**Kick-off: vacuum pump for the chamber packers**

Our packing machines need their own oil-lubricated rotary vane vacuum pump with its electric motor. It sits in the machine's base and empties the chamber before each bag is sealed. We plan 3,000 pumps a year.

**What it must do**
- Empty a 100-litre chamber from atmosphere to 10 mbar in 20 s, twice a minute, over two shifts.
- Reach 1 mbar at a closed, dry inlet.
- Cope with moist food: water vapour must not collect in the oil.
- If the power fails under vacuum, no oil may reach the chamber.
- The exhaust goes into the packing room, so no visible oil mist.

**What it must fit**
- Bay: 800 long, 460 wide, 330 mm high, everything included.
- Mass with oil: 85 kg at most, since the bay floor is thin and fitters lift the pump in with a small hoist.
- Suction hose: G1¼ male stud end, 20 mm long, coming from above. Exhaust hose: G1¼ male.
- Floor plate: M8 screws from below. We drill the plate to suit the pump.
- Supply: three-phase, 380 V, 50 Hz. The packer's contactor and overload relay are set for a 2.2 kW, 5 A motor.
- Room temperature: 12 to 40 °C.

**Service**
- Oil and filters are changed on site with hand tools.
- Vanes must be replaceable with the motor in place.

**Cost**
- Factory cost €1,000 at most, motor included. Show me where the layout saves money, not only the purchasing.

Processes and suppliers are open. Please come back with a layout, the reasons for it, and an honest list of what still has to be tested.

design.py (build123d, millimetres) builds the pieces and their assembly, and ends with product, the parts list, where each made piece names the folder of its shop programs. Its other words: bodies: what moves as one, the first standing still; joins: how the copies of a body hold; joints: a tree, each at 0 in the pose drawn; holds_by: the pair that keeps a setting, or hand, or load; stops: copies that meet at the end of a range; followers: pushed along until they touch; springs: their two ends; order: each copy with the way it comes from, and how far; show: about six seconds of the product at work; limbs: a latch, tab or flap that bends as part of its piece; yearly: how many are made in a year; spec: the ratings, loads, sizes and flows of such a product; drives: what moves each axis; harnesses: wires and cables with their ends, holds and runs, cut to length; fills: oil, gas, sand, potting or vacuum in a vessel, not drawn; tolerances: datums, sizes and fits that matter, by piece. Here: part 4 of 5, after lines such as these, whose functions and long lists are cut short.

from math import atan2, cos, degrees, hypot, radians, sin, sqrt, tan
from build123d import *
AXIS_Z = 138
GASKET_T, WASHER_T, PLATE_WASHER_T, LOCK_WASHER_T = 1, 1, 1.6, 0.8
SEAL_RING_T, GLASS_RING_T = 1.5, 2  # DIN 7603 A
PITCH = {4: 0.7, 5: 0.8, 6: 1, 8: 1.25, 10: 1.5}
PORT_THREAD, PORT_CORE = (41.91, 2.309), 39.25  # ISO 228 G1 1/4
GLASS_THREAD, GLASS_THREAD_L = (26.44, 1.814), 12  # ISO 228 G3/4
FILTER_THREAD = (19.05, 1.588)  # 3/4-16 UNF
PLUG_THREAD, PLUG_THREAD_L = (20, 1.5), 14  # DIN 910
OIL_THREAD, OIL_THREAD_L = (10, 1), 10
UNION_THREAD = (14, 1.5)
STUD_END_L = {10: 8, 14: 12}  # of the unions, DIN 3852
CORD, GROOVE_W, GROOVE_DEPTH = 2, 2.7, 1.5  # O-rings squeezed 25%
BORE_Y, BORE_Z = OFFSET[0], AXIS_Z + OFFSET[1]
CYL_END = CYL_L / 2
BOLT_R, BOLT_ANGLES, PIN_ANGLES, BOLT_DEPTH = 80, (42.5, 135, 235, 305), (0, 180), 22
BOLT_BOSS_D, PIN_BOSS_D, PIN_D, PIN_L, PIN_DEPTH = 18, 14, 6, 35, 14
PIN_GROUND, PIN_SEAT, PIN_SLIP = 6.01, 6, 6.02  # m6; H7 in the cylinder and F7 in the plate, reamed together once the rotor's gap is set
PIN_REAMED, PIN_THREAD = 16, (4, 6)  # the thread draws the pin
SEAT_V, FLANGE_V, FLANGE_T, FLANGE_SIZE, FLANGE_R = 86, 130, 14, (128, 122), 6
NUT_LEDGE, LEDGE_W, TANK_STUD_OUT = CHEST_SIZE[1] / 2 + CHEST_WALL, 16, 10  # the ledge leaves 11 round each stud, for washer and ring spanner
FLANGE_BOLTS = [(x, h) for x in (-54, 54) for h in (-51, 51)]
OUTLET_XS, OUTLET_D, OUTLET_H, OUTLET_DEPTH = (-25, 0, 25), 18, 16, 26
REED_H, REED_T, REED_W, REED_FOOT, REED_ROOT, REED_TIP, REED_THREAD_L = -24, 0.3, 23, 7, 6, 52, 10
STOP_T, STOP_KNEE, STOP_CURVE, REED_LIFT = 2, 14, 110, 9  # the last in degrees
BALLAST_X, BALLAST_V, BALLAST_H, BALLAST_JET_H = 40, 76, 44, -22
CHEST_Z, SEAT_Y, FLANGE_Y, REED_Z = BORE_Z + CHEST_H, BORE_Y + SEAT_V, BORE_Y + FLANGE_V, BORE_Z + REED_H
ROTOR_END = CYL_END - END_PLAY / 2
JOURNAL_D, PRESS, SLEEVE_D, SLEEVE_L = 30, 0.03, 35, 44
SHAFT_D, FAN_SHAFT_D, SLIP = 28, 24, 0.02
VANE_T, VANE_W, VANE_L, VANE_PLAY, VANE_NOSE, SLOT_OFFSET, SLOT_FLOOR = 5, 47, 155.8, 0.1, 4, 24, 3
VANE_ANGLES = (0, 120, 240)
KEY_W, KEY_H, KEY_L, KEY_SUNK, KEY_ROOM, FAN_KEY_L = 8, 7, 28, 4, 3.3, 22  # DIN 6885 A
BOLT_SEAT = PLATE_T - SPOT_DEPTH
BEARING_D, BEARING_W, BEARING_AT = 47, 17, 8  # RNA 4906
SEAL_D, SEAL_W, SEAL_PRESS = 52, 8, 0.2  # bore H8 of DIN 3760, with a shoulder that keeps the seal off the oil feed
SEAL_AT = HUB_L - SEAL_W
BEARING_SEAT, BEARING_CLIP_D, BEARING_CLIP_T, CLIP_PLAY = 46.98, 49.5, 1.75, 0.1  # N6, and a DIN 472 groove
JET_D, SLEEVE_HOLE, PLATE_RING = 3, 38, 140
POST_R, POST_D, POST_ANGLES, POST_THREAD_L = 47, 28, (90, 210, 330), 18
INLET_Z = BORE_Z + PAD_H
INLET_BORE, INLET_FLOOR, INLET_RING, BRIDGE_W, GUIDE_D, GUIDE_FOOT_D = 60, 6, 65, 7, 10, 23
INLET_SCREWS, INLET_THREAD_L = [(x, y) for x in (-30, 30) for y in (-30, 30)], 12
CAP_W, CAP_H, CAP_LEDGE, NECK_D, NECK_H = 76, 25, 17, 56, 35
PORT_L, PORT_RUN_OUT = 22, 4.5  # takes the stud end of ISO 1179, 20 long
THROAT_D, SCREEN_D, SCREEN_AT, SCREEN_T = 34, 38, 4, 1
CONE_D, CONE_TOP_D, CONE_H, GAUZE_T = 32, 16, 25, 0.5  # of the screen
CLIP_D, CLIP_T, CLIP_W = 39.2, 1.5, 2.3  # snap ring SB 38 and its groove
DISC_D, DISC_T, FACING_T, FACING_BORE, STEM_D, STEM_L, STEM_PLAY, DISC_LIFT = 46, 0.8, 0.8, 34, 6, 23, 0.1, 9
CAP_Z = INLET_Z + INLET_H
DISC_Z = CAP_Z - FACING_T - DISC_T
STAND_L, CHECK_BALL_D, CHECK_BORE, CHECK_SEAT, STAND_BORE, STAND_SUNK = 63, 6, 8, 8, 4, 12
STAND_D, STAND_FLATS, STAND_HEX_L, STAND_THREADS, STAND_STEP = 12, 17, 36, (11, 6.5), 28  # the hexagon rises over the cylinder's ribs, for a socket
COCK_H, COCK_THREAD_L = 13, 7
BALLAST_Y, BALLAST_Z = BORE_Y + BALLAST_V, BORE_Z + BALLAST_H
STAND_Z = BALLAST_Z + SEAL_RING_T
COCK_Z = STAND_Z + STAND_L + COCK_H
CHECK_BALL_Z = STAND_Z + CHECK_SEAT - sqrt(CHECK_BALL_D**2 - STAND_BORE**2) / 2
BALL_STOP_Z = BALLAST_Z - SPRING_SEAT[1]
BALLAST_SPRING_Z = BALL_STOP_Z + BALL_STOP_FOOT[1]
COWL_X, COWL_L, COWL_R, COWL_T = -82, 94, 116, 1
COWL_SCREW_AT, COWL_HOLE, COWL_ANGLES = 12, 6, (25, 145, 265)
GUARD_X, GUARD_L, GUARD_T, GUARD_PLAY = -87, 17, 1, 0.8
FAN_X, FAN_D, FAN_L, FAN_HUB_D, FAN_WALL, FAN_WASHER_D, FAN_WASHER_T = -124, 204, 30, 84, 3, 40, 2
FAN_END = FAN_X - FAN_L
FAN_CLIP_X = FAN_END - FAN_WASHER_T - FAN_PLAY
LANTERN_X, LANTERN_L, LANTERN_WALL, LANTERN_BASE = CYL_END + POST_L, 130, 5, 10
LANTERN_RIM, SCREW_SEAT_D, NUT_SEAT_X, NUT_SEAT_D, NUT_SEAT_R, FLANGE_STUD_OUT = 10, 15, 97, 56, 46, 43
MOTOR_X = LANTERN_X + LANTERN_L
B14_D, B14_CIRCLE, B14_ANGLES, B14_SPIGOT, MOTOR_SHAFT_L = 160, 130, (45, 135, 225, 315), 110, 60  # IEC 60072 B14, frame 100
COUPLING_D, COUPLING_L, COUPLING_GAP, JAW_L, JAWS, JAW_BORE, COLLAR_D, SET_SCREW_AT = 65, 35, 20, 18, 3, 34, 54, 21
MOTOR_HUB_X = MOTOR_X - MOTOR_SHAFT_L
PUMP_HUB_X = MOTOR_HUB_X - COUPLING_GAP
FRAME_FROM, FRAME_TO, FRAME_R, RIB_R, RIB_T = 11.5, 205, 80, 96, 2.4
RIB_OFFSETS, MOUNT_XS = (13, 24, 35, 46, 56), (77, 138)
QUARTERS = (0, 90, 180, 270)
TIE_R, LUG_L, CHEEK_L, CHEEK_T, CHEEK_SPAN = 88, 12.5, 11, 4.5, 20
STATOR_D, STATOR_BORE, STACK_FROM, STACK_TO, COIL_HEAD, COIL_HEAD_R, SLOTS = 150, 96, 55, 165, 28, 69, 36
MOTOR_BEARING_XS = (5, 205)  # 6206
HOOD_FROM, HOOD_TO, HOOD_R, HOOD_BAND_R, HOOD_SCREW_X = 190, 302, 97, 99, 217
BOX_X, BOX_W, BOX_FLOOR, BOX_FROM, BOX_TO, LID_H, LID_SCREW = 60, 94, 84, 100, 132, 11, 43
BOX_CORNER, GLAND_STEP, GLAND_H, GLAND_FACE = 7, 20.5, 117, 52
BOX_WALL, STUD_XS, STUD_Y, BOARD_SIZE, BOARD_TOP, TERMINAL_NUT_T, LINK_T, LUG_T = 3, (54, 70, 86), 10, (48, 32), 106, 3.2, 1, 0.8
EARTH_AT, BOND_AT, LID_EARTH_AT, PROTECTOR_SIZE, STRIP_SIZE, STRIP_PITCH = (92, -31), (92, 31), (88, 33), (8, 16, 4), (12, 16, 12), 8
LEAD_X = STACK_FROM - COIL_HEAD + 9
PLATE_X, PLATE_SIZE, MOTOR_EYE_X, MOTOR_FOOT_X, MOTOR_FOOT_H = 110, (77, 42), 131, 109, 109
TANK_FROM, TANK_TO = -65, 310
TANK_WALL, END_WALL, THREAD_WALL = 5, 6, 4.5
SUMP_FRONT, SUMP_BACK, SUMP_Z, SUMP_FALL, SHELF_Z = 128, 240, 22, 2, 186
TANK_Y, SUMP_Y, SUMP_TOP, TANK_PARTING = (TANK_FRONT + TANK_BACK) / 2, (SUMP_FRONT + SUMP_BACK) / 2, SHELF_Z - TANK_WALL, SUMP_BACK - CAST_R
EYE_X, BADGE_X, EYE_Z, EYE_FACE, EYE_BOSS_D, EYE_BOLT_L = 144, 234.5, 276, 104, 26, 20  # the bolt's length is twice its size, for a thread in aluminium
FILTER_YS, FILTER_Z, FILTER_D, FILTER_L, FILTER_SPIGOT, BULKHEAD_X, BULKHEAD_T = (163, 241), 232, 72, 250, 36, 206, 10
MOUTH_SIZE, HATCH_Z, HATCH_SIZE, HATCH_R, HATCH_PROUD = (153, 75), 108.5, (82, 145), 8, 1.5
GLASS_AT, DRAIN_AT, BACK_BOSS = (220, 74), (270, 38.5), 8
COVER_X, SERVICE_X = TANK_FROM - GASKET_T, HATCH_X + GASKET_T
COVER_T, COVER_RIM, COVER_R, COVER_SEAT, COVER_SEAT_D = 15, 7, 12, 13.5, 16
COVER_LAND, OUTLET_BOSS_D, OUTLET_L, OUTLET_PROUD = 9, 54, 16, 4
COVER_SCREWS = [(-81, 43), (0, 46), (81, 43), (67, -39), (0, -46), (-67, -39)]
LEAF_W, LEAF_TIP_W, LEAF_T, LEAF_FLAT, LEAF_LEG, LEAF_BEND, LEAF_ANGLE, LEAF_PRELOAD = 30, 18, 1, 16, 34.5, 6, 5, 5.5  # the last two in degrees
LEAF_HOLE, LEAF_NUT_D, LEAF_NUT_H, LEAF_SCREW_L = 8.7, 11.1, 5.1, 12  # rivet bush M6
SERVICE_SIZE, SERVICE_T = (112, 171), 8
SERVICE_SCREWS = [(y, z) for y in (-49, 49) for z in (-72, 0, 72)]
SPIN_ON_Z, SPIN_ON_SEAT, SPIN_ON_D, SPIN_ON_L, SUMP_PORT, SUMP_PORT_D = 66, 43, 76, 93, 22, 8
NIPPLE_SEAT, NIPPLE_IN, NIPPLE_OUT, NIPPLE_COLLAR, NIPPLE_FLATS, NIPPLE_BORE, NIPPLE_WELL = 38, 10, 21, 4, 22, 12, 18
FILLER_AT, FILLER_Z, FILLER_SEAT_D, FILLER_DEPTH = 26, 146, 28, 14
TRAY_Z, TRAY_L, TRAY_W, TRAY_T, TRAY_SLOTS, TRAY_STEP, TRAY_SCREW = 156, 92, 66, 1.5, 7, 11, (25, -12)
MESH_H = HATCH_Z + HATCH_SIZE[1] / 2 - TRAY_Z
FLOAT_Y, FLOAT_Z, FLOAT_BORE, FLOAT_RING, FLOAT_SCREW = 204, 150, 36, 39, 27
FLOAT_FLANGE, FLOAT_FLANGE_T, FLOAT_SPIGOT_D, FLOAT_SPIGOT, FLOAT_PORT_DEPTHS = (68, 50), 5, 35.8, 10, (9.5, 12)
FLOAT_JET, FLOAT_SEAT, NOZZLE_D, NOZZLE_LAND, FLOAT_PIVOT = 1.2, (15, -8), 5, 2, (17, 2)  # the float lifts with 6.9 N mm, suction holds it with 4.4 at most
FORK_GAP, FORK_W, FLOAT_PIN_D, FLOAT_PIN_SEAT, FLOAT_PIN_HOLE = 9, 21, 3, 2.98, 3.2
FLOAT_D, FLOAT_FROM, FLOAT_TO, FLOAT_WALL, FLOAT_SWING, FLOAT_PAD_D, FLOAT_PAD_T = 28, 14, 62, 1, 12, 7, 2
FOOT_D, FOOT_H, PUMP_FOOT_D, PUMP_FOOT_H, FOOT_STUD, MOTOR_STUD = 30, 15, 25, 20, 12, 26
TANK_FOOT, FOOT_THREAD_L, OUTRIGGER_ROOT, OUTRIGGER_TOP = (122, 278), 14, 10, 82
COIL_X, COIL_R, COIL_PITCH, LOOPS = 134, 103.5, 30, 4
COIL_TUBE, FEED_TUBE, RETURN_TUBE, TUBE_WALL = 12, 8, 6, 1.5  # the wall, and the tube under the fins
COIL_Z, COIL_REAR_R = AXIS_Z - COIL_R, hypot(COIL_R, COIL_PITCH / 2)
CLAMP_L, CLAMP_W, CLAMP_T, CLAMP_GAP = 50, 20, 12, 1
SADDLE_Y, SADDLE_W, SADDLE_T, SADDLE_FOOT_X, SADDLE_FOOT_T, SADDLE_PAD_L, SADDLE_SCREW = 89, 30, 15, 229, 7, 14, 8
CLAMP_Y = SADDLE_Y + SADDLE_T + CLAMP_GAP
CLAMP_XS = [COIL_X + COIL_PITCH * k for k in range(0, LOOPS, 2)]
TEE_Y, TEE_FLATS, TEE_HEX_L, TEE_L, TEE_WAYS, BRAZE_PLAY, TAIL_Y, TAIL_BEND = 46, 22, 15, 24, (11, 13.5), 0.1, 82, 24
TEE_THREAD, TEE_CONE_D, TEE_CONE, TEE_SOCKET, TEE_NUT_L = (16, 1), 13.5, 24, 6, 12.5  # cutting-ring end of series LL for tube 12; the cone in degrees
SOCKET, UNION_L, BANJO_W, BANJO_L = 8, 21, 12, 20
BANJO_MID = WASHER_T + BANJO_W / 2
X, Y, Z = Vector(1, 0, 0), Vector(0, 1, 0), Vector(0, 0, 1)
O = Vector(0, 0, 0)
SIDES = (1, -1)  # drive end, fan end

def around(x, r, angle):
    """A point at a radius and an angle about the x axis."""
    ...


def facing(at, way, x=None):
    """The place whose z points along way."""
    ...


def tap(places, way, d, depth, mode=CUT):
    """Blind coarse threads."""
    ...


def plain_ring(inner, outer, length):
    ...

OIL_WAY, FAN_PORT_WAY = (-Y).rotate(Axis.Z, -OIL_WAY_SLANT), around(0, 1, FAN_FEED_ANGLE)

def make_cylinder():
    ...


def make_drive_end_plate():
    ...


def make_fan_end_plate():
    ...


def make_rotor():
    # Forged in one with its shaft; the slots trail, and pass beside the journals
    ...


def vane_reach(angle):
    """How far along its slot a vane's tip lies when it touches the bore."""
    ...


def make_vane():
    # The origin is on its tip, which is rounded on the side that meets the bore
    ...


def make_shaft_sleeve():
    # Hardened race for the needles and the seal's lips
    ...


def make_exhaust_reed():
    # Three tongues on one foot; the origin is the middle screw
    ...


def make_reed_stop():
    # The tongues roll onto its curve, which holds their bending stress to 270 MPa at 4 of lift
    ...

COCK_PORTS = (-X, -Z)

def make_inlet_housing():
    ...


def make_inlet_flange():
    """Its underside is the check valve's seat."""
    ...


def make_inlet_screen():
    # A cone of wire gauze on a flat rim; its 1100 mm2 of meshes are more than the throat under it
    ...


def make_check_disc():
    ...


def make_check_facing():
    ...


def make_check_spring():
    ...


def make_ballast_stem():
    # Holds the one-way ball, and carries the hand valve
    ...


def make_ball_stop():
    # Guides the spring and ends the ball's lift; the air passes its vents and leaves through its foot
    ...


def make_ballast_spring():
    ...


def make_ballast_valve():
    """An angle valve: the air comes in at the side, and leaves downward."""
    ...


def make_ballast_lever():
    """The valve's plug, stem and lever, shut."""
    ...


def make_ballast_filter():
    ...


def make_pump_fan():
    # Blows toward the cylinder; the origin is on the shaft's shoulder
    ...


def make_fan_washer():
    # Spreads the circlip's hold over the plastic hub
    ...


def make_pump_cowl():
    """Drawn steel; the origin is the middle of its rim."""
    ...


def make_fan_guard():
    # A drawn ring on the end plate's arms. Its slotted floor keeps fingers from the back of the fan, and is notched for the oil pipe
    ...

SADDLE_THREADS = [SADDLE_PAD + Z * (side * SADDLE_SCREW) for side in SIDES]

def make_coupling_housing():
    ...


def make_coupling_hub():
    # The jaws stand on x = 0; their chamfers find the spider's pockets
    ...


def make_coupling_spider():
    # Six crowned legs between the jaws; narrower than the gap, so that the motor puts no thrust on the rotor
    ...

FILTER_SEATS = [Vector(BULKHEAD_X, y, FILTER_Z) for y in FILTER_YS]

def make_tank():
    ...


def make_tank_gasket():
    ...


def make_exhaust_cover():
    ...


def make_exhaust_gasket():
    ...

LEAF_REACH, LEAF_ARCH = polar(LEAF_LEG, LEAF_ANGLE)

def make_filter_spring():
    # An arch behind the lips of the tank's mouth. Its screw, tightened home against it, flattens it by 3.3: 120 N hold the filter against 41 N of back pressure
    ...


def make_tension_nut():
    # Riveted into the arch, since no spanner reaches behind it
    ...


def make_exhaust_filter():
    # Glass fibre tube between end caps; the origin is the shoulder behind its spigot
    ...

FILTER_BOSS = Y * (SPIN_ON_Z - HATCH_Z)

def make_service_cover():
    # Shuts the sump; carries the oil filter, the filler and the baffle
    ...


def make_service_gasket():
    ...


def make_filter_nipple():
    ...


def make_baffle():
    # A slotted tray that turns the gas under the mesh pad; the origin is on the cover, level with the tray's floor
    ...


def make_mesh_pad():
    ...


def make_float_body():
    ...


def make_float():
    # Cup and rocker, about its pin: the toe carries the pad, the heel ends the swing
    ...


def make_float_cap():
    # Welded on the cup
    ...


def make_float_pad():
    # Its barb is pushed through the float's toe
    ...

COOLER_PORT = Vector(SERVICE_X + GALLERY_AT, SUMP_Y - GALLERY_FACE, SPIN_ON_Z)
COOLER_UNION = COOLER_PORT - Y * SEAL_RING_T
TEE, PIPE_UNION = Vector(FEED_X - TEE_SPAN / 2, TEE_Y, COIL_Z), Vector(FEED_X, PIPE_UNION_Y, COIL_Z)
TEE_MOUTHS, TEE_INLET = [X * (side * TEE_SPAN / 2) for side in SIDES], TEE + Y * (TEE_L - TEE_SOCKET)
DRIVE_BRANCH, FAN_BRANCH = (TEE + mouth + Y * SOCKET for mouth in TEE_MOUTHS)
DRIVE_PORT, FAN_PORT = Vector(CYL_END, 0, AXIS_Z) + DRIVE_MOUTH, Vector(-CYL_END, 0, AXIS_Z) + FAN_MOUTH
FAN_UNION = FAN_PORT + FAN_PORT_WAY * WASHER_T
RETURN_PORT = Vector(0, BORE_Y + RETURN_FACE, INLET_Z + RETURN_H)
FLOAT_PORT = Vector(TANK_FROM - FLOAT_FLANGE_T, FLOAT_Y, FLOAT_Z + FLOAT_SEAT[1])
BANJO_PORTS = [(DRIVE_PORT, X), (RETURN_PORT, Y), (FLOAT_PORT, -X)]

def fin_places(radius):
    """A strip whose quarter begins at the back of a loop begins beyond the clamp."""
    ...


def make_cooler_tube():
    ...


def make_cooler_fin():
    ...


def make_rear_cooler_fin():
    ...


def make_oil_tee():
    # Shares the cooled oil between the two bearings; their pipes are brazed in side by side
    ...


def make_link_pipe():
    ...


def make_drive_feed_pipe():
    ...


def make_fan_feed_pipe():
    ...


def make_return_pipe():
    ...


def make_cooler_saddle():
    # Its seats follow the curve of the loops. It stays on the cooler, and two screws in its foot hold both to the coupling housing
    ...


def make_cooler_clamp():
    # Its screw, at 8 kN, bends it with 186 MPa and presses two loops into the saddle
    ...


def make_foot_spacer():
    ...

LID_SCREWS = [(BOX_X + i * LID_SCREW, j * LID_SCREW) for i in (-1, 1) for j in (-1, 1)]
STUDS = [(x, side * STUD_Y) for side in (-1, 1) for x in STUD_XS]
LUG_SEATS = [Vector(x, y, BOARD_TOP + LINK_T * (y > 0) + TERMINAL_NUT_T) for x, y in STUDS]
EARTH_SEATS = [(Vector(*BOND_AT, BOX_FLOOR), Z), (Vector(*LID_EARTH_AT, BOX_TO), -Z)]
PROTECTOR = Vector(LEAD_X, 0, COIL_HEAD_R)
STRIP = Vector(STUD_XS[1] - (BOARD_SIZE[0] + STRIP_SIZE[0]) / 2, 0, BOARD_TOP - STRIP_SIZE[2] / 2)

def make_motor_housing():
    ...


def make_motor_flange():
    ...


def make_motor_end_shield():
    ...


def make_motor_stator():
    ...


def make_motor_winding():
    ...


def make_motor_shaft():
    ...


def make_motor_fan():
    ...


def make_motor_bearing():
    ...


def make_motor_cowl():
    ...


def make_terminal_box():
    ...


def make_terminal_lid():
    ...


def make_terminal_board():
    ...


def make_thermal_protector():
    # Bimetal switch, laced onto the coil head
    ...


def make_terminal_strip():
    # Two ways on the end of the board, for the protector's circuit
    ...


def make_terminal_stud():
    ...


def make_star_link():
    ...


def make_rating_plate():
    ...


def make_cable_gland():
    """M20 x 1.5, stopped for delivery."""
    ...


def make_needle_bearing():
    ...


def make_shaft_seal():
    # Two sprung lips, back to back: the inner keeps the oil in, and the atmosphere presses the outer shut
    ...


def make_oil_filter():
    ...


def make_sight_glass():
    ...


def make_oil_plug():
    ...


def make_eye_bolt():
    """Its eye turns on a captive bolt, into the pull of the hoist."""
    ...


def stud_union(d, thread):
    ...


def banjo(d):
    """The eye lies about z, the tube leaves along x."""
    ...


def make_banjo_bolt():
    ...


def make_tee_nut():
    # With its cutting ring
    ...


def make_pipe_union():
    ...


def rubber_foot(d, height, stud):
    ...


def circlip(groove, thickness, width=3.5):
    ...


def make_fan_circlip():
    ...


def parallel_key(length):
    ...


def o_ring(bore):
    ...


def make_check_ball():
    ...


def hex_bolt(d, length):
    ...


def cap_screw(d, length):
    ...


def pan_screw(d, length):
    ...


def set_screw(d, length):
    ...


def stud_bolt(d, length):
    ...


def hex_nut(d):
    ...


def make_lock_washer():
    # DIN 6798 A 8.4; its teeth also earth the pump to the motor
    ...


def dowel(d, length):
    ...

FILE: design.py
def make_plate_pin():
    with BuildPart() as pin:
        add(dowel(PIN_GROUND, PIN_L))
        tap([Z * PIN_L], -Z, *PIN_THREAD)
    return pin.part


# ---------------------------------------------------------------- assembly

SHAFT = Z * AXIS_Z
BORE = Vector(0, BORE_Y, BORE_Z)
MOTOR = Vector(MOTOR_X, 0, AXIS_Z)
INLET = Vector(0, BORE_Y, 0)
BALLAST = Vector(BALLAST_X, BALLAST_Y, 0)
BALLAST_INTAKE = BALLAST + Vector(-COCK_H, 0, COCK_Z)
OUTLET = Vector(COVER_X, TANK_Y, FILTER_Z)
SERVICE = Vector(SERVICE_X, SUMP_Y, HATCH_Z)
SPIN_ON = Vector(SERVICE_X + SPIN_ON_SEAT, SUMP_Y, SPIN_ON_Z)
TRAY = Vector(SERVICE_X, SUMP_Y, TRAY_Z)
FLOAT_FACE = Vector(TANK_FROM, FLOAT_Y, FLOAT_Z)
FLOAT_PIN = FLOAT_FACE + Vector(FLOAT_PIVOT[0], 0, FLOAT_PIVOT[1])
LEAF_X = TANK_FROM + END_WALL + LEAF_ARCH
GLASS_PORT = Vector(GLASS_AT[0], SUMP_BACK + BACK_BOSS, GLASS_AT[1])
PLUG_PORTS = [(Vector(SERVICE_X + FILLER_AT, SUMP_Y, FILLER_Z), Z), (Vector(DRAIN_AT[0], SUMP_BACK + BACK_BOSS, DRAIN_AT[1]), Y)]
COWL_SCREWS = [(SHAFT + around(COWL_X - COWL_SCREW_AT, COWL_R, a), around(0, 1, a)) for a in COWL_ANGLES]

if __name__ == "__main__":
    vane, sleeve, hub, leaf, fin, rear_fin = make_vane(), make_shaft_sleeve(), make_coupling_hub(), make_filter_spring(), make_cooler_fin(), make_rear_cooler_fin()
    needles, lip_seal, element, plug, banjo_bolt = make_needle_bearing(), make_shaft_seal(), make_exhaust_filter(), make_oil_plug(), make_banjo_bolt()
    plate_ring, inlet_ring, filter_ring = o_ring(PLATE_RING), o_ring(INLET_RING), o_ring(FILTER_SPIGOT - 3)
    banjo_washer, plug_washer, cowl_washer = plain_ring(10.2, 16, WASHER_T), plain_ring(20.2, 24, SEAL_RING_T), plain_ring(5.3, 10, WASHER_T)
    plate_bolt, tank_stud, tie_bolt, rear_bolt, leaf_screw = hex_bolt(8, 35), stud_bolt(8, 40), hex_bolt(6, 35), hex_bolt(6, 20), hex_bolt(6, LEAF_SCREW_L)
    housing_screw, inlet_screw, cover_screw, service_screw = cap_screw(8, 25), cap_screw(6, 60), cap_screw(6, 25), cap_screw(6, 20)
    short_screw, float_screw, cowl_screw, hood_screw, lid_screw = cap_screw(5, 10), cap_screw(5, 14), hex_bolt(5, 12), pan_screw(5, 8), pan_screw(4, 12)
    hub_screw, flange_stud, flange_nut, leaf_nut, terminal_nut = set_screw(6, 10), stud_bolt(8, 55), hex_nut(8), make_tension_nut(), hex_nut(4)
    pin, key, small_banjo, motor_bearing, terminal_stud = make_plate_pin(), parallel_key(KEY_L), banjo(RETURN_TUBE), make_motor_bearing(), make_terminal_stud()
    plate_washer, union_washer, lock_washer = plain_ring(8.4, 16, PLATE_WASHER_T), plain_ring(14.2, 18, SEAL_RING_T), make_lock_washer()
    bearing_clip, earth_screw = circlip(BEARING_CLIP_D, BEARING_CLIP_T), pan_screw(4, 8)
    clamp, clamp_screw, tie_washer = make_cooler_clamp(), hex_bolt(6, 25), plain_ring(6.4, 12, PLATE_WASHER_T)
    key_z = AXIS_Z + SHAFT_D / 2 - KEY_SUNK

    assembly = Compound(children=[
        Location(BORE) * make_cylinder(),  # Cylinder-1
        Location(SHAFT + X * CYL_END) * make_drive_end_plate(),  # Drive end plate-1
        Location(SHAFT - X * CYL_END) * make_fan_end_plate(),  # Fan end plate-1
        *[facing(BORE + X * side * (CYL_END + GROOVE_DEPTH / 2), X) * plate_ring for side in SIDES],  # Plate O-ring
        *[facing(BORE + around(side * (CYL_END + BOLT_SEAT), BOLT_R, a), X * side) * plate_washer for side in SIDES for a in BOLT_ANGLES],  # Plate washer
        *[facing(BORE + around(side * (CYL_END + BOLT_SEAT + PLATE_WASHER_T), BOLT_R, a), X * side) * plate_bolt for side in SIDES for a in BOLT_ANGLES],  # Plate bolt
        *[facing(BORE + around(side * (CYL_END - PIN_DEPTH), BOLT_R, a), X * side) * pin for side in SIDES for a in PIN_ANGLES],  # Plate pin
        *[facing(SHAFT + X * side * (CYL_END + BEARING_AT), X * side) * needles for side in SIDES],  # Needle bearing
        *[facing(SHAFT + X * side * (CYL_END + BEARING_AT + BEARING_W), X * side) * bearing_clip for side in SIDES],  # Bearing circlip
        *[facing(SHAFT + X * side * (CYL_END + SEAL_AT), X * side) * lip_seal for side in SIDES],  # Shaft seal
        Location(SHAFT) * make_rotor(),  # Rotor-1
        *[facing(SHAFT + X * side * ROTOR_END, X * side) * sleeve for side in SIDES],  # Shaft sleeve
        *[Location(SHAFT) * Rot(a, 0, 0) * Pos(0, vane_reach(a), SLOT_OFFSET) * vane for a in VANE_ANGLES],  # Vane

        facing((0, SEAT_Y, REED_Z), Y, -X) * make_exhaust_reed(),  # Exhaust reed-1
        facing((0, SEAT_Y + REED_T, REED_Z), Y, -X) * make_reed_stop(),  # Reed stop-1
        *[facing((x, SEAT_Y + REED_T + STOP_T, REED_Z), Y) * short_screw for x in OUTLET_XS],  # Reed screw

        Location(INLET + Z * INLET_Z) * make_inlet_housing(),  # Inlet housing-1
        Location(INLET + Z * CAP_Z) * make_inlet_flange(),  # Inlet flange-1
        *[Location(INLET + Z * z) * inlet_ring for z in (INLET_Z + GROOVE_DEPTH / 2, CAP_Z - GROOVE_DEPTH / 2)],  # Inlet O-ring
        *[Location(INLET + Vector(*p, CAP_Z + CAP_LEDGE)) * inlet_screw for p in INLET_SCREWS],  # Inlet screw
        Location(INLET + Z * (CAP_Z + SCREEN_AT)) * make_inlet_screen(),  # Inlet screen-1
        Location(INLET + Z * (CAP_Z + SCREEN_AT + SCREEN_T)) * circlip(CLIP_D, CLIP_T, CLIP_W),  # Screen circlip-1
        Location(INLET + Z * DISC_Z) * make_check_disc(),  # Check valve disc-1
        Location(INLET + Z * (DISC_Z + DISC_T)) * make_check_facing(),  # Check valve facing-1
        Location(INLET + Z * (INLET_Z + INLET_FLOOR)) * make_check_spring(),  # Check valve spring-1

        facing((BALLAST_X, SEAT_Y, BORE_Z + BALLAST_JET_H), Y) * set_screw(5, 6),  # Air way plug-1
        Location(BALLAST + Z * BALL_STOP_Z) * make_ball_stop(),  # Ball stop-1
        Location(BALLAST + Z * BALLAST_SPRING_Z) * make_ballast_spring(),  # Ballast spring-1
        Location(BALLAST + Z * CHECK_BALL_Z) * make_check_ball(),  # Ballast ball-1
        Location(BALLAST + Z * STAND_Z) * make_ballast_stem(),  # Ballast stem-1
        Location(BALLAST + Z * COCK_Z) * make_ballast_valve(),  # Ballast valve-1
        Location(BALLAST + Z * COCK_Z) * make_ballast_lever(),  # Ballast lever-1
        facing(BALLAST_INTAKE, -X) * make_ballast_filter(),  # Ballast filter-1

        Location(SHAFT + X * FAN_X) * make_pump_fan(),  # Pump fan-1
        Location(SHAFT + Vector(FAN_X - FAN_L / 2, 0, FAN_SHAFT_D / 2 - KEY_SUNK)) * parallel_key(FAN_KEY_L),  # Fan key-1
        facing(SHAFT + X * FAN_END, -X) * make_fan_washer(),  # Fan washer-1
        facing(SHAFT + X * FAN_CLIP_X, -X) * make_fan_circlip(),  # Fan circlip-1
        Location(SHAFT + X * GUARD_X) * make_fan_guard(),  # Fan guard-1
        Location(SHAFT + X * COWL_X) * make_pump_cowl(),  # Pump cowl-1
        *[facing(at, way) * cowl_washer for at, way in COWL_SCREWS],  # Cowl washer
        *[facing(at + way * WASHER_T, way) * cowl_screw for at, way in COWL_SCREWS],  # Cowl screw

        Location(SHAFT + X * LANTERN_X) * make_coupling_housing(),  # Coupling housing-1
        *[facing(SHAFT + around(LANTERN_X + LANTERN_BASE, POST_R, a), X) * housing_screw for a in POST_ANGLES],  # Housing screw
        Location(SHAFT + X * PUMP_HUB_X) * hub,  # Coupling hub-1
        Location(SHAFT + X * MOTOR_HUB_X) * Rot(0, 0, 180) * hub,  # Coupling hub-2
        Location(SHAFT + X * (PUMP_HUB_X + COUPLING_GAP / 2)) * make_coupling_spider(),  # Coupling spider-1
        *[Location((x, 0, key_z)) * key for x in (PUMP_HUB_X - COUPLING_L / 2, MOTOR_HUB_X + COUPLING_L / 2)],  # Coupling key
        *[Location((x, 0, key_z + KEY_H + 10)) * hub_screw for x in (PUMP_HUB_X - SET_SCREW_AT, MOTOR_HUB_X + SET_SCREW_AT)],  # Hub set screw
        *[facing(MOTOR + around(-FLANGE_STUD_OUT, B14_CIRCLE / 2, a), -X) * flange_stud for a in B14_ANGLES],  # Flange stud
        *[facing(SHAFT + around(LANTERN_X + NUT_SEAT_X, B14_CIRCLE / 2, a), -X) * lock_washer for a in B14_ANGLES],  # Flange washer
        *[facing(SHAFT + around(LANTERN_X + NUT_SEAT_X - LOCK_WASHER_T, B14_CIRCLE / 2, a), -X) * flange_nut for a in B14_ANGLES],  # Flange nut

        Location(MOTOR) * make_motor_housing(),  # Motor housing-1
        Location(MOTOR) * make_motor_flange(),  # Motor flange-1
        Location(MOTOR) * make_motor_end_shield(),  # Motor end shield-1
        Location(MOTOR) * make_motor_stator(),  # Motor stator-1
        Location(MOTOR) * make_motor_winding(),  # Motor winding-1
        Location(MOTOR) * make_motor_shaft(),  # Motor shaft-1
        Location(MOTOR) * make_motor_fan(),  # Motor fan-1
        *[facing(MOTOR + X * x, X) * motor_bearing for x in MOTOR_BEARING_XS],  # Motor bearing
        *[facing(MOTOR + around(x, TIE_R, a), way) * tie_washer for x, way in ((FRAME_FROM + LUG_L, X), (FRAME_TO - LUG_L, -X)) for a in QUARTERS],  # Motor bolt washer
        *[facing(MOTOR + around(FRAME_FROM + LUG_L + PLATE_WASHER_T, TIE_R, a), X) * tie_bolt for a in QUARTERS],  # Motor front bolt
        *[facing(MOTOR + around(FRAME_TO - LUG_L - PLATE_WASHER_T, TIE_R, a), -X) * rear_bolt for a in QUARTERS],  # Motor rear bolt
        Location(MOTOR) * make_motor_cowl(),  # Motor cowl-1
        *[facing(MOTOR + around(HOOD_SCREW_X, HOOD_BAND_R, a), around(0, 1, a)) * cowl_washer for a in QUARTERS],  # Motor cowl washer
        *[facing(MOTOR + around(HOOD_SCREW_X, HOOD_BAND_R + WASHER_T, a), around(0, 1, a)) * hood_screw for a in QUARTERS],  # Motor cowl screw
        facing(MOTOR + Vector(PLATE_X, -sqrt(RIB_R**2 - RIB_OFFSETS[0] ** 2), 0), -Y, X) * make_rating_plate(),  # Rating plate-1
        Location(MOTOR) * make_terminal_box(),  # Terminal box-1
        Location(MOTOR) * make_terminal_lid(),  # Terminal lid-1
        *[Location(MOTOR + Vector(*p, BOX_TO + 6)) * lid_screw for p in LID_SCREWS],  # Lid screw
        Location(MOTOR) * make_terminal_board(),  # Terminal board-1
        *[Location(MOTOR + Vector(*p, BOARD_TOP)) * terminal_stud for p in STUDS],  # Terminal stud
        Location(MOTOR + Vector(STUD_XS[1], STUD_Y, BOARD_TOP)) * make_star_link(),  # Star link-1
        *[Location(MOTOR + seat + Z * lift) * terminal_nut for lift in (-TERMINAL_NUT_T, LUG_T) for seat in LUG_SEATS],  # Terminal nut
        *[facing(MOTOR + seat + way * LUG_T, way) * earth_screw for seat, way in EARTH_SEATS],  # Earth screw
        Location(MOTOR + Vector(*EARTH_AT, BOX_FLOOR)) * earth_screw,  # Earth screw-3
        Location(MOTOR + PROTECTOR) * make_thermal_protector(),  # Thermal protector-1
        Location(MOTOR + STRIP) * make_terminal_strip(),  # Terminal strip-1
        facing(MOTOR + Vector(BOX_X + GLAND_STEP, -GLAND_FACE, GLAND_H), -Y, Z) * make_cable_gland(),  # Cable gland-1

        Location() * make_tank(),  # Separator tank-1
        facing((0, FLANGE_Y, CHEST_Z), Y, -X) * make_tank_gasket(),  # Tank gasket-1
        *[facing((x, FLANGE_Y - FLANGE_T - TANK_STUD_OUT, CHEST_Z + h), -Y) * tank_stud for x, h in FLANGE_BOLTS],  # Tank stud
        *[facing((x, FLANGE_Y - FLANGE_T, CHEST_Z + h), -Y) * plate_washer for x, h in FLANGE_BOLTS],  # Tank washer
        *[facing((x, FLANGE_Y - FLANGE_T - PLATE_WASHER_T, CHEST_Z + h), -Y, X) * flange_nut for x, h in FLANGE_BOLTS],  # Tank nut
        facing((EYE_X, EYE_FACE, EYE_Z), -Y, X) * make_eye_bolt(),  # Eye bolt-1
        facing(OUTLET + X * GASKET_T, -X, -Y) * make_exhaust_gasket(),  # Exhaust gasket-1
        facing(OUTLET, -X, -Y) * make_exhaust_cover(),  # Exhaust cover-1
        *[facing(OUTLET + Vector(-COVER_SEAT, *p), -X) * cover_screw for p in COVER_SCREWS],  # Exhaust cover screw
        *[facing(seat, X) * element for seat in FILTER_SEATS],  # Exhaust filter
        *[facing(seat + X * BULKHEAD_T / 2, X) * filter_ring for seat in FILTER_SEATS],  # Filter O-ring
        *[facing((LEAF_X, y, FILTER_Z), X, Z) * leaf for y in FILTER_YS],  # Filter spring
        *[facing((LEAF_X + LEAF_T, y, FILTER_Z), X) * leaf_nut for y in FILTER_YS],  # Tension nut
        *[facing((BULKHEAD_X - FILTER_L - LEAF_SCREW_L, y, FILTER_Z), -X) * leaf_screw for y in FILTER_YS],  # Tension screw
        facing(SERVICE - X * GASKET_T, X, Y) * make_service_gasket(),  # Service gasket-1
        facing(SERVICE, X, Y) * make_service_cover(),  # Service cover-1
        *[facing(SERVICE + Vector(SERVICE_T, *p), X) * service_screw for p in SERVICE_SCREWS],  # Service cover screw
        Location(TRAY) * make_baffle(),  # Baffle-1
        Location(TRAY) * make_mesh_pad(),  # Demister pad-1
        *[facing(TRAY + Vector(-TRAY_T, side * TRAY_SCREW[0], TRAY_SCREW[1]), -X) * short_screw for side in SIDES],  # Baffle screw
        facing(SPIN_ON + X * (NIPPLE_SEAT - SPIN_ON_SEAT), X) * make_filter_nipple(),  # Filter nipple-1
        facing(SPIN_ON, X) * make_oil_filter(),  # Oil filter-1
        facing(GLASS_PORT, Y) * plain_ring(27.3, 32, GLASS_RING_T),  # Sight glass washer-1
        facing(GLASS_PORT + Y * GLASS_RING_T, Y) * make_sight_glass(),  # Sight glass-1
        *[facing(at, way) * plug_washer for at, way in PLUG_PORTS],  # Plug washer
        *[facing(at + way * SEAL_RING_T, way) * plug for at, way in PLUG_PORTS],  # Oil plug
        Location(FLOAT_FACE) * make_float_body(),  # Float valve body-1
        facing(FLOAT_FACE - X * GROOVE_DEPTH / 2, X) * o_ring(FLOAT_RING),  # Float O-ring-1
        *[facing(FLOAT_FACE + Vector(-FLOAT_FLANGE_T, side * FLOAT_SCREW, 0), -X) * float_screw for side in SIDES],  # Float valve screw
        Location(FLOAT_PIN) * make_float(),  # Float-1
        facing(FLOAT_PIN + Vector(FLOAT_TO, 0, -FLOAT_PIVOT[1]), X) * make_float_cap(),  # Float cap-1
        facing(FLOAT_FACE + Vector(FLOAT_SEAT[0], 0, FLOAT_SEAT[1]), X) * make_float_pad(),  # Float pad-1
        facing(FLOAT_PIN - Y * 10, Y) * dowel(FLOAT_PIN_D, 20),  # Float pin-1

        Location() * make_cooler_tube(),  # Cooler tube-1
        *[place * fin for place in fin_places(COIL_R)],  # Cooler fin
        *[place * rear_fin for place in fin_places(COIL_REAR_R)],  # Rear cooler fin
        facing(SHAFT + Y * SADDLE_Y, Y, X) * make_cooler_saddle(),  # Cooler saddle-1
        *[facing((x, CLAMP_Y, AXIS_Z), Y, X) * clamp for x in CLAMP_XS],  # Cooler clamp
        *[facing((x, CLAMP_Y + CLAMP_T, AXIS_Z), Y) * clamp_screw for x in CLAMP_XS],  # Clamp screw
        *[facing(at + Vector(LANTERN_X, SADDLE_FOOT_T, AXIS_Z), Y, Z) * rear_bolt for at in SADDLE_THREADS],  # Saddle screw
        facing(COOLER_UNION, -Y) * stud_union(COIL_TUBE, UNION_THREAD[0]),  # Cooler union-1
        facing(TEE, Y, X) * make_oil_tee(),  # Oil tee-1
        facing(TEE_INLET, Y) * make_tee_nut(),  # Tee nut-1
        facing(DRIVE_BRANCH, -Y) * make_link_pipe(),  # Link pipe-1
        facing(PIPE_UNION, Y, Z) * make_pipe_union(),  # Pipe union-1
        Location() * make_drive_feed_pipe(),  # Drive feed pipe-1
        Location() * make_fan_feed_pipe(),  # Fan feed pipe-1
        Location() * make_return_pipe(),  # Return pipe-1
        facing(FAN_UNION, FAN_PORT_WAY) * stud_union(FEED_TUBE, OIL_THREAD[0]),  # Feed union-1
        facing(FAN_PORT, FAN_PORT_WAY) * banjo_washer,  # Feed washer-1
        *[facing(at, way) * union_washer for at, way in ((BALLAST + Z * BALLAST_Z, Z), (COOLER_PORT, -Y))],  # Union washer
        facing(DRIVE_PORT + X * BANJO_MID, X, -Z) * banjo(FEED_TUBE),  # Feed banjo-1
        facing(RETURN_PORT + Y * BANJO_MID, Y, -X) * small_banjo,  # Return banjo-1
        facing(FLOAT_PORT - X * BANJO_MID, -X, -Y) * small_banjo,  # Return banjo-2
        *[facing(at + way * lift, way) * banjo_washer for at, way in BANJO_PORTS for lift in (0, WASHER_T + BANJO_W)],  # Banjo washer
        *[facing(at + way * 2 * BANJO_MID, way) * banjo_bolt for at, way in BANJO_PORTS],  # Banjo bolt

        Location() * rubber_foot(PUMP_FOOT_D, PUMP_FOOT_H, FOOT_STUD),  # Pump foot-1
        Location((MOTOR_X + MOTOR_FOOT_X, 0, 0)) * rubber_foot(FOOT_D, FOOT_H, MOTOR_STUD),  # Motor foot-1
        Location((MOTOR_X + MOTOR_FOOT_X, 0, FOOT_H)) * make_foot_spacer(),  # Foot spacer-1
        Location((*TANK_FOOT, 0)) * rubber_foot(FOOT_D, FOOT_H, FOOT_STUD),  # Tank foot-1
    ])


# ---------------------------------------------------------------- product

BLUE, BLACK = "#384a6b paint", "#2a2b31 paint"
TUBE_STEEL = "structural steel S355"
JOINTING = "aramid paper", "#4f7a5a plastic"
MOTOR_UNIT = "three-phase motor IEC 100L B14, 2.2 kW 380 V 5 A 1440 rpm, with thermal protector"
VALVE_UNIT = "mini angle ball valve M10x1 female, lever"
SUCTION = INLET + Z * (INLET_Z - 12)
LEAD_LENGTHS, PROTECTOR_LEAD_L, EARTH_LEAD_L = (56, 67, 82), 27, 105
TONGUES = [f"reed {k}" for k, _ in enumerate(OUTLET_XS, 1)]
VANE_OUT = max(map(vane_reach, range(360))) + 0.1


def made(name, material, finish, **more):
    return {name: {"folder": name.lower().replace(" ", "_"), "material": material, "finish": finish, **more}}


def bought(name, what, material=None, finish=None, **more):
    return {name: {"bought": what, **{k: v for k, v in (("material", material), ("finish", finish)) if v}, **more}}


def thread(male, size, start, way, length):
    return {"male": male, "d": size[0], "pitch": size[1], "from": Vector(start), "to": Vector(start) + way * length}


def copies(name, *numbers):
    """copies("Pin", 3) is Pin-1 to Pin-3; copies("Pin", 3, 4) is Pin-3 and Pin-4."""
    return [f"{name}-{k}" for k in range(numbers[0] if len(numbers) > 1 else 1, numbers[-1] + 1)]


def put(what, way=None, travel=0, **more):
    return {"put": [what] if isinstance(what, str) else what, **({"from": way, "travel": travel} if travel else {}), **more}


def group(name, *steps):
    return {"group": name, "steps": list(steps)}


def foot_threads(height, stud):
    return [thread(True, (8, PITCH[8]), Z * height, Z, stud), thread(False, (8, PITCH[8]), O, Z, 8)]


def winding_lead(net, colour, k, side):
    """From the coil head, up beside the board, to its stud."""
    y, stud = side * (22 + 4 * k), k + len(STUD_XS) * (side > 0)
    return {"name": f"Lead {net}", "after": "@motor",
            "ends": {"coil": {"on": "Motor winding-1", "by": "lead", "at": MOTOR + Vector(LEAD_X, y, sqrt(COIL_HEAD_R**2 - y**2)), "out": Z},
                     "stud": {"on": f"Terminal stud-{stud + 1}", "by": "ring M4", "at": MOTOR + LUG_SEATS[stud], "out": Vector(-1, side, 0).normalized(), "row": Z}},
            "runs": [["coil", LEAD_LENGTHS[k], "stud"]],
            "wires": [[net, "coil.1", "stud.1", f"1.0 mm2 {colour} silicone", 5]]}


def protector_leads():
    pair = {"row": Y, "pitch": STRIP_PITCH}
    return {"name": "Protector leads", "after": "@motor",
            "ends": {"switch": {"on": "Thermal protector-1", "by": "lead", "at": MOTOR + PROTECTOR + Z * PROTECTOR_SIZE[2], "out": Z, **pair},
                     "strip": {"on": "Terminal strip-1", "by": "screw", "at": MOTOR + STRIP, "out": -Z, **pair}},
            "runs": [["switch", PROTECTOR_LEAD_L, "strip"]],
            "wires": [[f"TB{k}", f"switch.{k}", f"strip.{k}", "0.5 mm2 white silicone", 1] for k in (1, 2)]}


def lid_earth():
    return {"name": "Lid earth", "after": "@motor",
            "ends": {end: {"on": f"Earth screw-{k}", "by": "ring M4", "at": MOTOR + seat, "out": -X, "row": way}
                     for k, (end, (seat, way)) in enumerate(zip(("frame", "lid"), EARTH_SEATS), 1)},
            "runs": [["frame", EARTH_LEAD_L, "lid"]],
            "wires": [["PE", "frame.1", "lid.1", "1.5 mm2 green-yellow flex"]]}


COOLER_FINS = [*copies("Cooler fin", len(fin_places(COIL_R))), *copies("Rear cooler fin", len(fin_places(COIL_REAR_R)))]
COOLER = ["Cooler tube-1", *COOLER_FINS, "Tee nut-1", "Cooler saddle-1", *copies("Cooler clamp", 2), *copies("Clamp screw", 2)]
COOLER_OFF_WINDOWS, COOLER_OFF_TEE = dict.fromkeys(COOLER, (-40, -5, -5)), dict.fromkeys(COOLER, Y * (TEE_SOCKET + 4))
MOTOR_PARTS = ["Motor housing-1", "Motor flange-1", "Motor end shield-1", "Motor stator-1", "Motor winding-1", "Motor shaft-1", "Motor fan-1", *copies("Motor bearing", 2),
               *copies("Motor front bolt", 4), *copies("Motor rear bolt", 4), "Motor cowl-1", *copies("Motor cowl screw", 4), "Rating plate-1", "Terminal box-1", "Terminal lid-1",
               *copies("Lid screw", 4), "Terminal board-1", *copies("Terminal stud", 6), "Star link-1", *copies("Terminal nut", 12), *copies("Earth screw", 3), "Thermal protector-1",
               "Terminal strip-1", "Cable gland-1", *copies("Motor bolt washer", 8), *copies("Motor cowl washer", 4)]
LOCKED = [("Tank stud", 4, "Separator tank"), ("Flange stud", 4, "Motor flange"), ("Housing screw", 3, "Drive end plate"), ("Cowl screw", 3, "Fan end plate"),
          ("Reed screw", 3, "Cylinder"), ("Air way plug", 1, "Cylinder"), ("Ballast valve", 1, "Ballast stem"), ("Baffle screw", 2, "Service cover"),
          ("Filter nipple", 1, "Service cover"), ("Exhaust cover screw", 6, "Separator tank"), ("Service cover screw", 6, "Separator tank"),
          ("Clamp screw", 2, "Cooler saddle"), ("Saddle screw", 2, "Coupling housing")]

product = {
    "name": "Oil-lubricated rotary vane vacuum pump, 100 m3/h",
    "yearly": 3000,
    "pieces": {
        **made("Cylinder", "cast iron", BLUE, threads=[thread(False, UNION_THREAD, (BALLAST_X, BALLAST_V, BALLAST_H), -Z, STAND_SUNK)]),
        **made("Drive end plate", "cast iron", BLUE),
        **made("Fan end plate", "cast iron", BLUE),
        **made("Rotor", "steel C45", "ground steel"),
        **made("Shaft sleeve", "bearing steel 100Cr6", "ground steel"),
        **made("Vane", "G10 laminate", "#3d4035 plastic"),  # ordered in its heat-resistant grade, IEC 60893 EP GC 308 for 180 C, which is worked alike
        **made("Exhaust reed", "stainless spring steel 301", "stainless steel", flexible=True),
        **made("Reed stop", "steel DC01", "steel"),
        **made("Inlet housing", "aluminium A356", BLUE),
        **made("Inlet flange", "aluminium A356", BLUE, threads=[thread(False, PORT_THREAD, Z * NECK_H, -Z, PORT_L)]),
        **made("Check valve disc", "aluminium 6061-T6", "aluminium"),
        **made("Check valve facing", "rubber FKM", "black rubber"),
        **made("Check valve spring", "stainless steel 304", "stainless steel"),
        **made("Ballast stem", "brass C360", BLUE, threads=[thread(True, UNION_THREAD, O, -Z, STAND_THREADS[0]), thread(True, OIL_THREAD, Z * STAND_L, Z, STAND_THREADS[1])]),
        **made("Ball stop", "brass C360", "brass"),
        **made("Ballast spring", "stainless steel 304", "stainless steel"),
        **made("Pump fan", "PA6-GF30", "black plastic"),
        **made("Fan washer", "mild steel S235", "zinc steel"),
        **made("Fan guard", "steel DC01", BLUE),
        **made("Pump cowl", "steel DC01", BLACK),
        **made("Coupling housing", "aluminium A356", BLUE),
        **made("Coupling hub", "aluminium 6061-T6", "aluminium"),
        **made("Coupling spider", "rubber PU", "black rubber"),
        **made("Separator tank", "aluminium A356", BLUE),
        **made("Tank gasket", *JOINTING),
        **made("Exhaust cover", "aluminium A356", BLUE, threads=[thread(False, PORT_THREAD, Z * (COVER_T + OUTLET_PROUD), -Z, OUTLET_L)]),
        **made("Exhaust gasket", *JOINTING),
        **made("Filter spring", "spring steel", "blackened steel"),
        **made("Service cover", "aluminium A356", BLUE, threads=[thread(False, FILTER_THREAD, FILTER_BOSS + Z * NIPPLE_SEAT, -Z, NIPPLE_IN + 1)]),
        **made("Service gasket", *JOINTING),
        **made("Baffle", "steel DC01", "steel"),
        **made("Filter nipple", "free-cutting steel 11SMnPb30", "steel",
               threads=[thread(True, FILTER_THREAD, O, -Z, NIPPLE_IN), thread(True, FILTER_THREAD, Z * NIPPLE_COLLAR, Z, NIPPLE_OUT - NIPPLE_COLLAR)]),
        **made("Float valve body", "aluminium A356", BLUE),
        **made("Float", "PA6", "white plastic"),
        **made("Float cap", "PA6", "white plastic"),
        **made("Float pad", "rubber FKM", "black rubber"),
        **made("Cooler tube", TUBE_STEEL, BLUE),
        **made("Cooler fin", "steel DC01", BLUE, flexible=True),  # both kinds of fin flex only until they are brazed
        **made("Rear cooler fin", "steel DC01", BLUE, flexible=True),
        **made("Cooler clamp", "structural steel S355", BLUE),
        **made("Cooler saddle", "structural steel S355", BLUE),
        **made("Oil tee", "steel C45", BLUE, threads=[thread(True, TEE_THREAD, Z * TEE_HEX_L, Z, TEE_L - TEE_HEX_L)]),
        **made("Link pipe", TUBE_STEEL, BLUE),
        **made("Drive feed pipe", TUBE_STEEL, BLUE),
        **made("Fan feed pipe", TUBE_STEEL, BLUE),
        **made("Return pipe", TUBE_STEEL, BLUE),
        **made("Foot spacer", "aluminium 6061-T6", BLUE),

        # The motor, 23 kg in all
        **bought("Motor housing", MOTOR_UNIT, "aluminium", BLUE, grams=2550, threads=[thread(False, (8, PITCH[8]), (MOTOR_FOOT_X, 0, -MOTOR_FOOT_H), Z, 16)]),
        **bought("Motor flange", MOTOR_UNIT, "aluminium", BLUE, grams=700, threads=[thread(False, (8, PITCH[8]), around(0, B14_CIRCLE / 2, a), X, 14) for a in B14_ANGLES]),
        **bought("Motor end shield", MOTOR_UNIT, "aluminium", BLUE, grams=560),
        **bought("Motor stator", MOTOR_UNIT, "steel", "steel", grams=6800),
        **bought("Motor winding", MOTOR_UNIT, "copper", "copper", grams=3000),
        **bought("Motor shaft", MOTOR_UNIT, "steel", "steel", grams=7600),
        **bought("Motor fan", MOTOR_UNIT, "PP", "black plastic", grams=110),
        **bought("Motor bearing", MOTOR_UNIT, "steel", "steel", grams=200),
        **bought("Motor front bolt", MOTOR_UNIT, "steel", "zinc steel", grams=10),
        **bought("Motor rear bolt", MOTOR_UNIT, "steel", "zinc steel", grams=7),
        **bought("Motor bolt washer", MOTOR_UNIT, "steel", "zinc steel", grams=1),
        **bought("Motor cowl", MOTOR_UNIT, "steel", BLUE, grams=670),
        **bought("Motor cowl screw", MOTOR_UNIT, "steel", BLUE, grams=3),
        **bought("Motor cowl washer", MOTOR_UNIT, "steel", BLUE, grams=0.4),
        **bought("Rating plate", MOTOR_UNIT, "aluminium", "aluminium", grams=5),
        **bought("Terminal box", MOTOR_UNIT, "aluminium", BLUE, grams=130),
        **bought("Terminal lid", MOTOR_UNIT, "aluminium", BLUE, grams=110),
        **bought("Lid screw", MOTOR_UNIT, "steel", BLUE, grams=2),
        **bought("Terminal board", MOTOR_UNIT, "bakelite", "#2f6fb5 plastic", grams=45),
        **bought("Terminal stud", MOTOR_UNIT, "brass", "brass", grams=2),
        **bought("Star link", MOTOR_UNIT, "brass", "brass", grams=3),
        **bought("Terminal nut", MOTOR_UNIT, "brass", "brass", grams=1),
        **bought("Earth screw", MOTOR_UNIT, "brass", "brass", grams=2),
        **bought("Thermal protector", MOTOR_UNIT, "PBT-GF30", "white plastic", grams=1),
        **bought("Terminal strip", MOTOR_UNIT, "PA6", "white plastic", grams=4),
        **bought("Cable gland", MOTOR_UNIT, "PA6", BLUE, grams=12),

        **bought("Ballast valve", VALVE_UNIT, "brass", BLUE, grams=29, threads=[thread(False, OIL_THREAD, way * COCK_H, -way, COCK_THREAD_L) for way in COCK_PORTS]),
        **bought("Ballast lever", VALVE_UNIT, "brass", BLUE, grams=15),

        **bought("Ballast filter", "flat sintered bronze silencer M10x1", "brass", BLUE, grams=5, threads=[thread(True, OIL_THREAD, O, -Z, 6)]),
        **bought("Ballast ball", f"BALL {CHECK_BALL_D}"),
        **bought("Needle bearing", "needle roller bearing RNA 4906, 35 x 47 x 17", "steel", "steel", grams=70),
        **bought("Shaft seal", f"rotary shaft seal DC {SLEEVE_D} x {SEAL_D} x {SEAL_W} FKM, two opposed sprung lips", "rubber FKM", "black rubber", grams=17),
        **bought("Exhaust filter", "oil mist filter cartridge 72 x 250, with grip and bypass valve", "glass fibre", "#e8e2cf plastic", grams=330),
        **bought("Oil filter", "spin-on oil filter 76 x 93, 3/4-16 UNF", "steel", "black paint", grams=350, threads=[thread(False, FILTER_THREAD, O, Z, 20)]),
        **bought("Inlet screen", f"cone strainer {SCREEN_D} x {CONE_H}, stainless wire gauze, mesh 0.5", "stainless steel", "stainless steel", grams=4),
        **bought("Demister pad", f"knitted wire mesh pad {TRAY_L} x {TRAY_W} x {MESH_H:g}", "stainless steel", "stainless steel", grams=35),
        **bought("Sight glass", "oil sight glass G3/4", "glass", "clear", grams=25, threads=[thread(True, GLASS_THREAD, O, -Z, GLASS_THREAD_L)]),
        **bought("Oil plug", "screw plug DIN 910 M20x1.5", "steel", "zinc steel", grams=68, threads=[thread(True, PLUG_THREAD, O, -Z, PLUG_THREAD_L)]),
        **bought("Plug washer", "sealing washer DIN 7603 A 20 x 24", "copper", "copper", grams=2),
        **bought("Eye bolt", f"rotating lifting eye M10 x {EYE_BOLT_L}, rated 300 kg at right angles to its thread", "steel", "zinc steel", grams=110,
                 threads=[thread(True, (10, PITCH[10]), O, -Z, EYE_BOLT_L)]),
        **bought("Cooler union", "cutting-ring stud union, tube 12, M14x1.5", "steel", BLUE, grams=45, threads=[thread(True, UNION_THREAD, O, -Z, STUD_END_L[UNION_THREAD[0]])]),
        **bought("Feed union", "cutting-ring stud union, tube 8, M10x1", "steel", BLUE, grams=22, threads=[thread(True, OIL_THREAD, O, -Z, STUD_END_L[OIL_THREAD[0]])]),
        **bought("Tee nut", "union nut with cutting ring, tube 12, M16x1", "steel", BLUE, grams=15, threads=[thread(False, TEE_THREAD, O, Z, TEE_SOCKET + 1)]),
        **bought("Pipe union", "cutting-ring straight union, tube 8", "steel", BLUE, grams=26),
        **bought("Feed banjo", "cutting-ring banjo eye 10, tube 8", "steel", BLUE, grams=18),
        **bought("Return banjo", "cutting-ring banjo eye 10, tube 6", "steel", BLUE, grams=16),
        **bought("Banjo bolt", "banjo bolt M10x1 x 22", "steel", BLUE, grams=17, threads=[thread(True, OIL_THREAD, Z * -12, -Z, 10)]),
        **bought("Banjo washer", "sealing washer DIN 7603 A 10 x 16", "copper", BLUE, grams=1),
        **bought("Feed washer", "sealing washer DIN 7603 A 10 x 16", "copper", BLUE, grams=1),
        **bought("Union washer", "sealing washer DIN 7603 A 14 x 18", "copper", BLUE, grams=1),
        **bought("Sight glass washer", "sealing washer DIN 7603 A 27 x 32", "copper", "copper", grams=4),
        **bought("Pump foot", f"rubber buffer 25 x 20, stud M8 x {FOOT_STUD} and M8 female", "rubber", "black rubber", grams=28, threads=foot_threads(PUMP_FOOT_H, FOOT_STUD)),
        **bought("Motor foot", f"rubber buffer 30 x 15, stud M8 x {MOTOR_STUD} and M8 female", "rubber", "black rubber", grams=42, threads=foot_threads(FOOT_H, MOTOR_STUD)),
        **bought("Tank foot", f"rubber buffer 30 x 15, stud M8 x {FOOT_STUD} and M8 female", "rubber", "black rubber", grams=36, threads=foot_threads(FOOT_H, FOOT_STUD)),
        **bought("Screen circlip", "circlip without lugs SB 38 x 1.5", "stainless spring steel 301", "stainless steel", grams=3, flexible=True),
        **bought("Bearing circlip", "circlip DIN 472 47 x 1.75", "spring steel", "blackened steel", grams=7, flexible=True),
        **bought("Fan circlip", "circlip DIN 471 24 x 1.2", "spring steel", "blackened steel", grams=2, flexible=True),
        **bought("Coupling key", f"parallel key DIN 6885 A 8 x 7 x {KEY_L}", "steel", "steel", grams=12),
        **bought("Fan key", f"parallel key DIN 6885 A 8 x 7 x {FAN_KEY_L}", "steel", "steel", grams=9),
        **bought("Plate O-ring", f"ORING {PLATE_RING}x{CORD}", "rubber FKM"),
        **bought("Inlet O-ring", f"ORING {INLET_RING}x{CORD}", "rubber FKM"),
        **bought("Filter O-ring", f"ORING {FILTER_SPIGOT - 3}x{CORD}", "rubber FKM"),
        **bought("Float O-ring", f"ORING {FLOAT_RING}x{CORD}", "rubber FKM"),
        **bought("Plate bolt", "ISO4017 M8x35", finish=BLUE),
        **bought("Plate washer", "ISO7089 M8", finish=BLUE),
        **bought("Plate pin", f"dowel pin with inside thread, ISO 8735 {PIN_D} m6 x {PIN_L}", "steel", BLUE, grams=7),
        **bought("Reed screw", "ISO4762 M5x10"),
        **bought("Air way plug", "ISO4026 M5x6"),
        **bought("Inlet screw", "ISO4762 M6x60", finish=BLUE),
        **bought("Cowl screw", "ISO4017 M5x12"),
        **bought("Cowl washer", "ISO7089 M5"),
        **bought("Housing screw", "ISO4762 M8x25"),
        **bought("Hub set screw", "ISO4026 M6x10"),
        **bought("Flange stud", "ROD M8x55", finish=BLUE),
        **bought("Flange washer", "serrated lock washer DIN 6798 A 8.4", "spring steel", BLUE, grams=0.7),
        **bought("Flange nut", "ISO4032 M8", finish=BLUE),
        **bought("Tank stud", "ROD M8x40", finish=BLUE),
        **bought("Tank washer", "ISO7089 M8", finish=BLUE),
        **bought("Tank nut", "ISO4032 M8", finish=BLUE),
        **bought("Exhaust cover screw", "ISO4762 M6x25", finish=BLUE),
        **bought("Service cover screw", "ISO4762 M6x20", finish=BLUE),
        **bought("Clamp screw", "ISO4017 M6x25", finish=BLUE),
        **bought("Saddle screw", "ISO4017 M6x20", finish=BLUE),
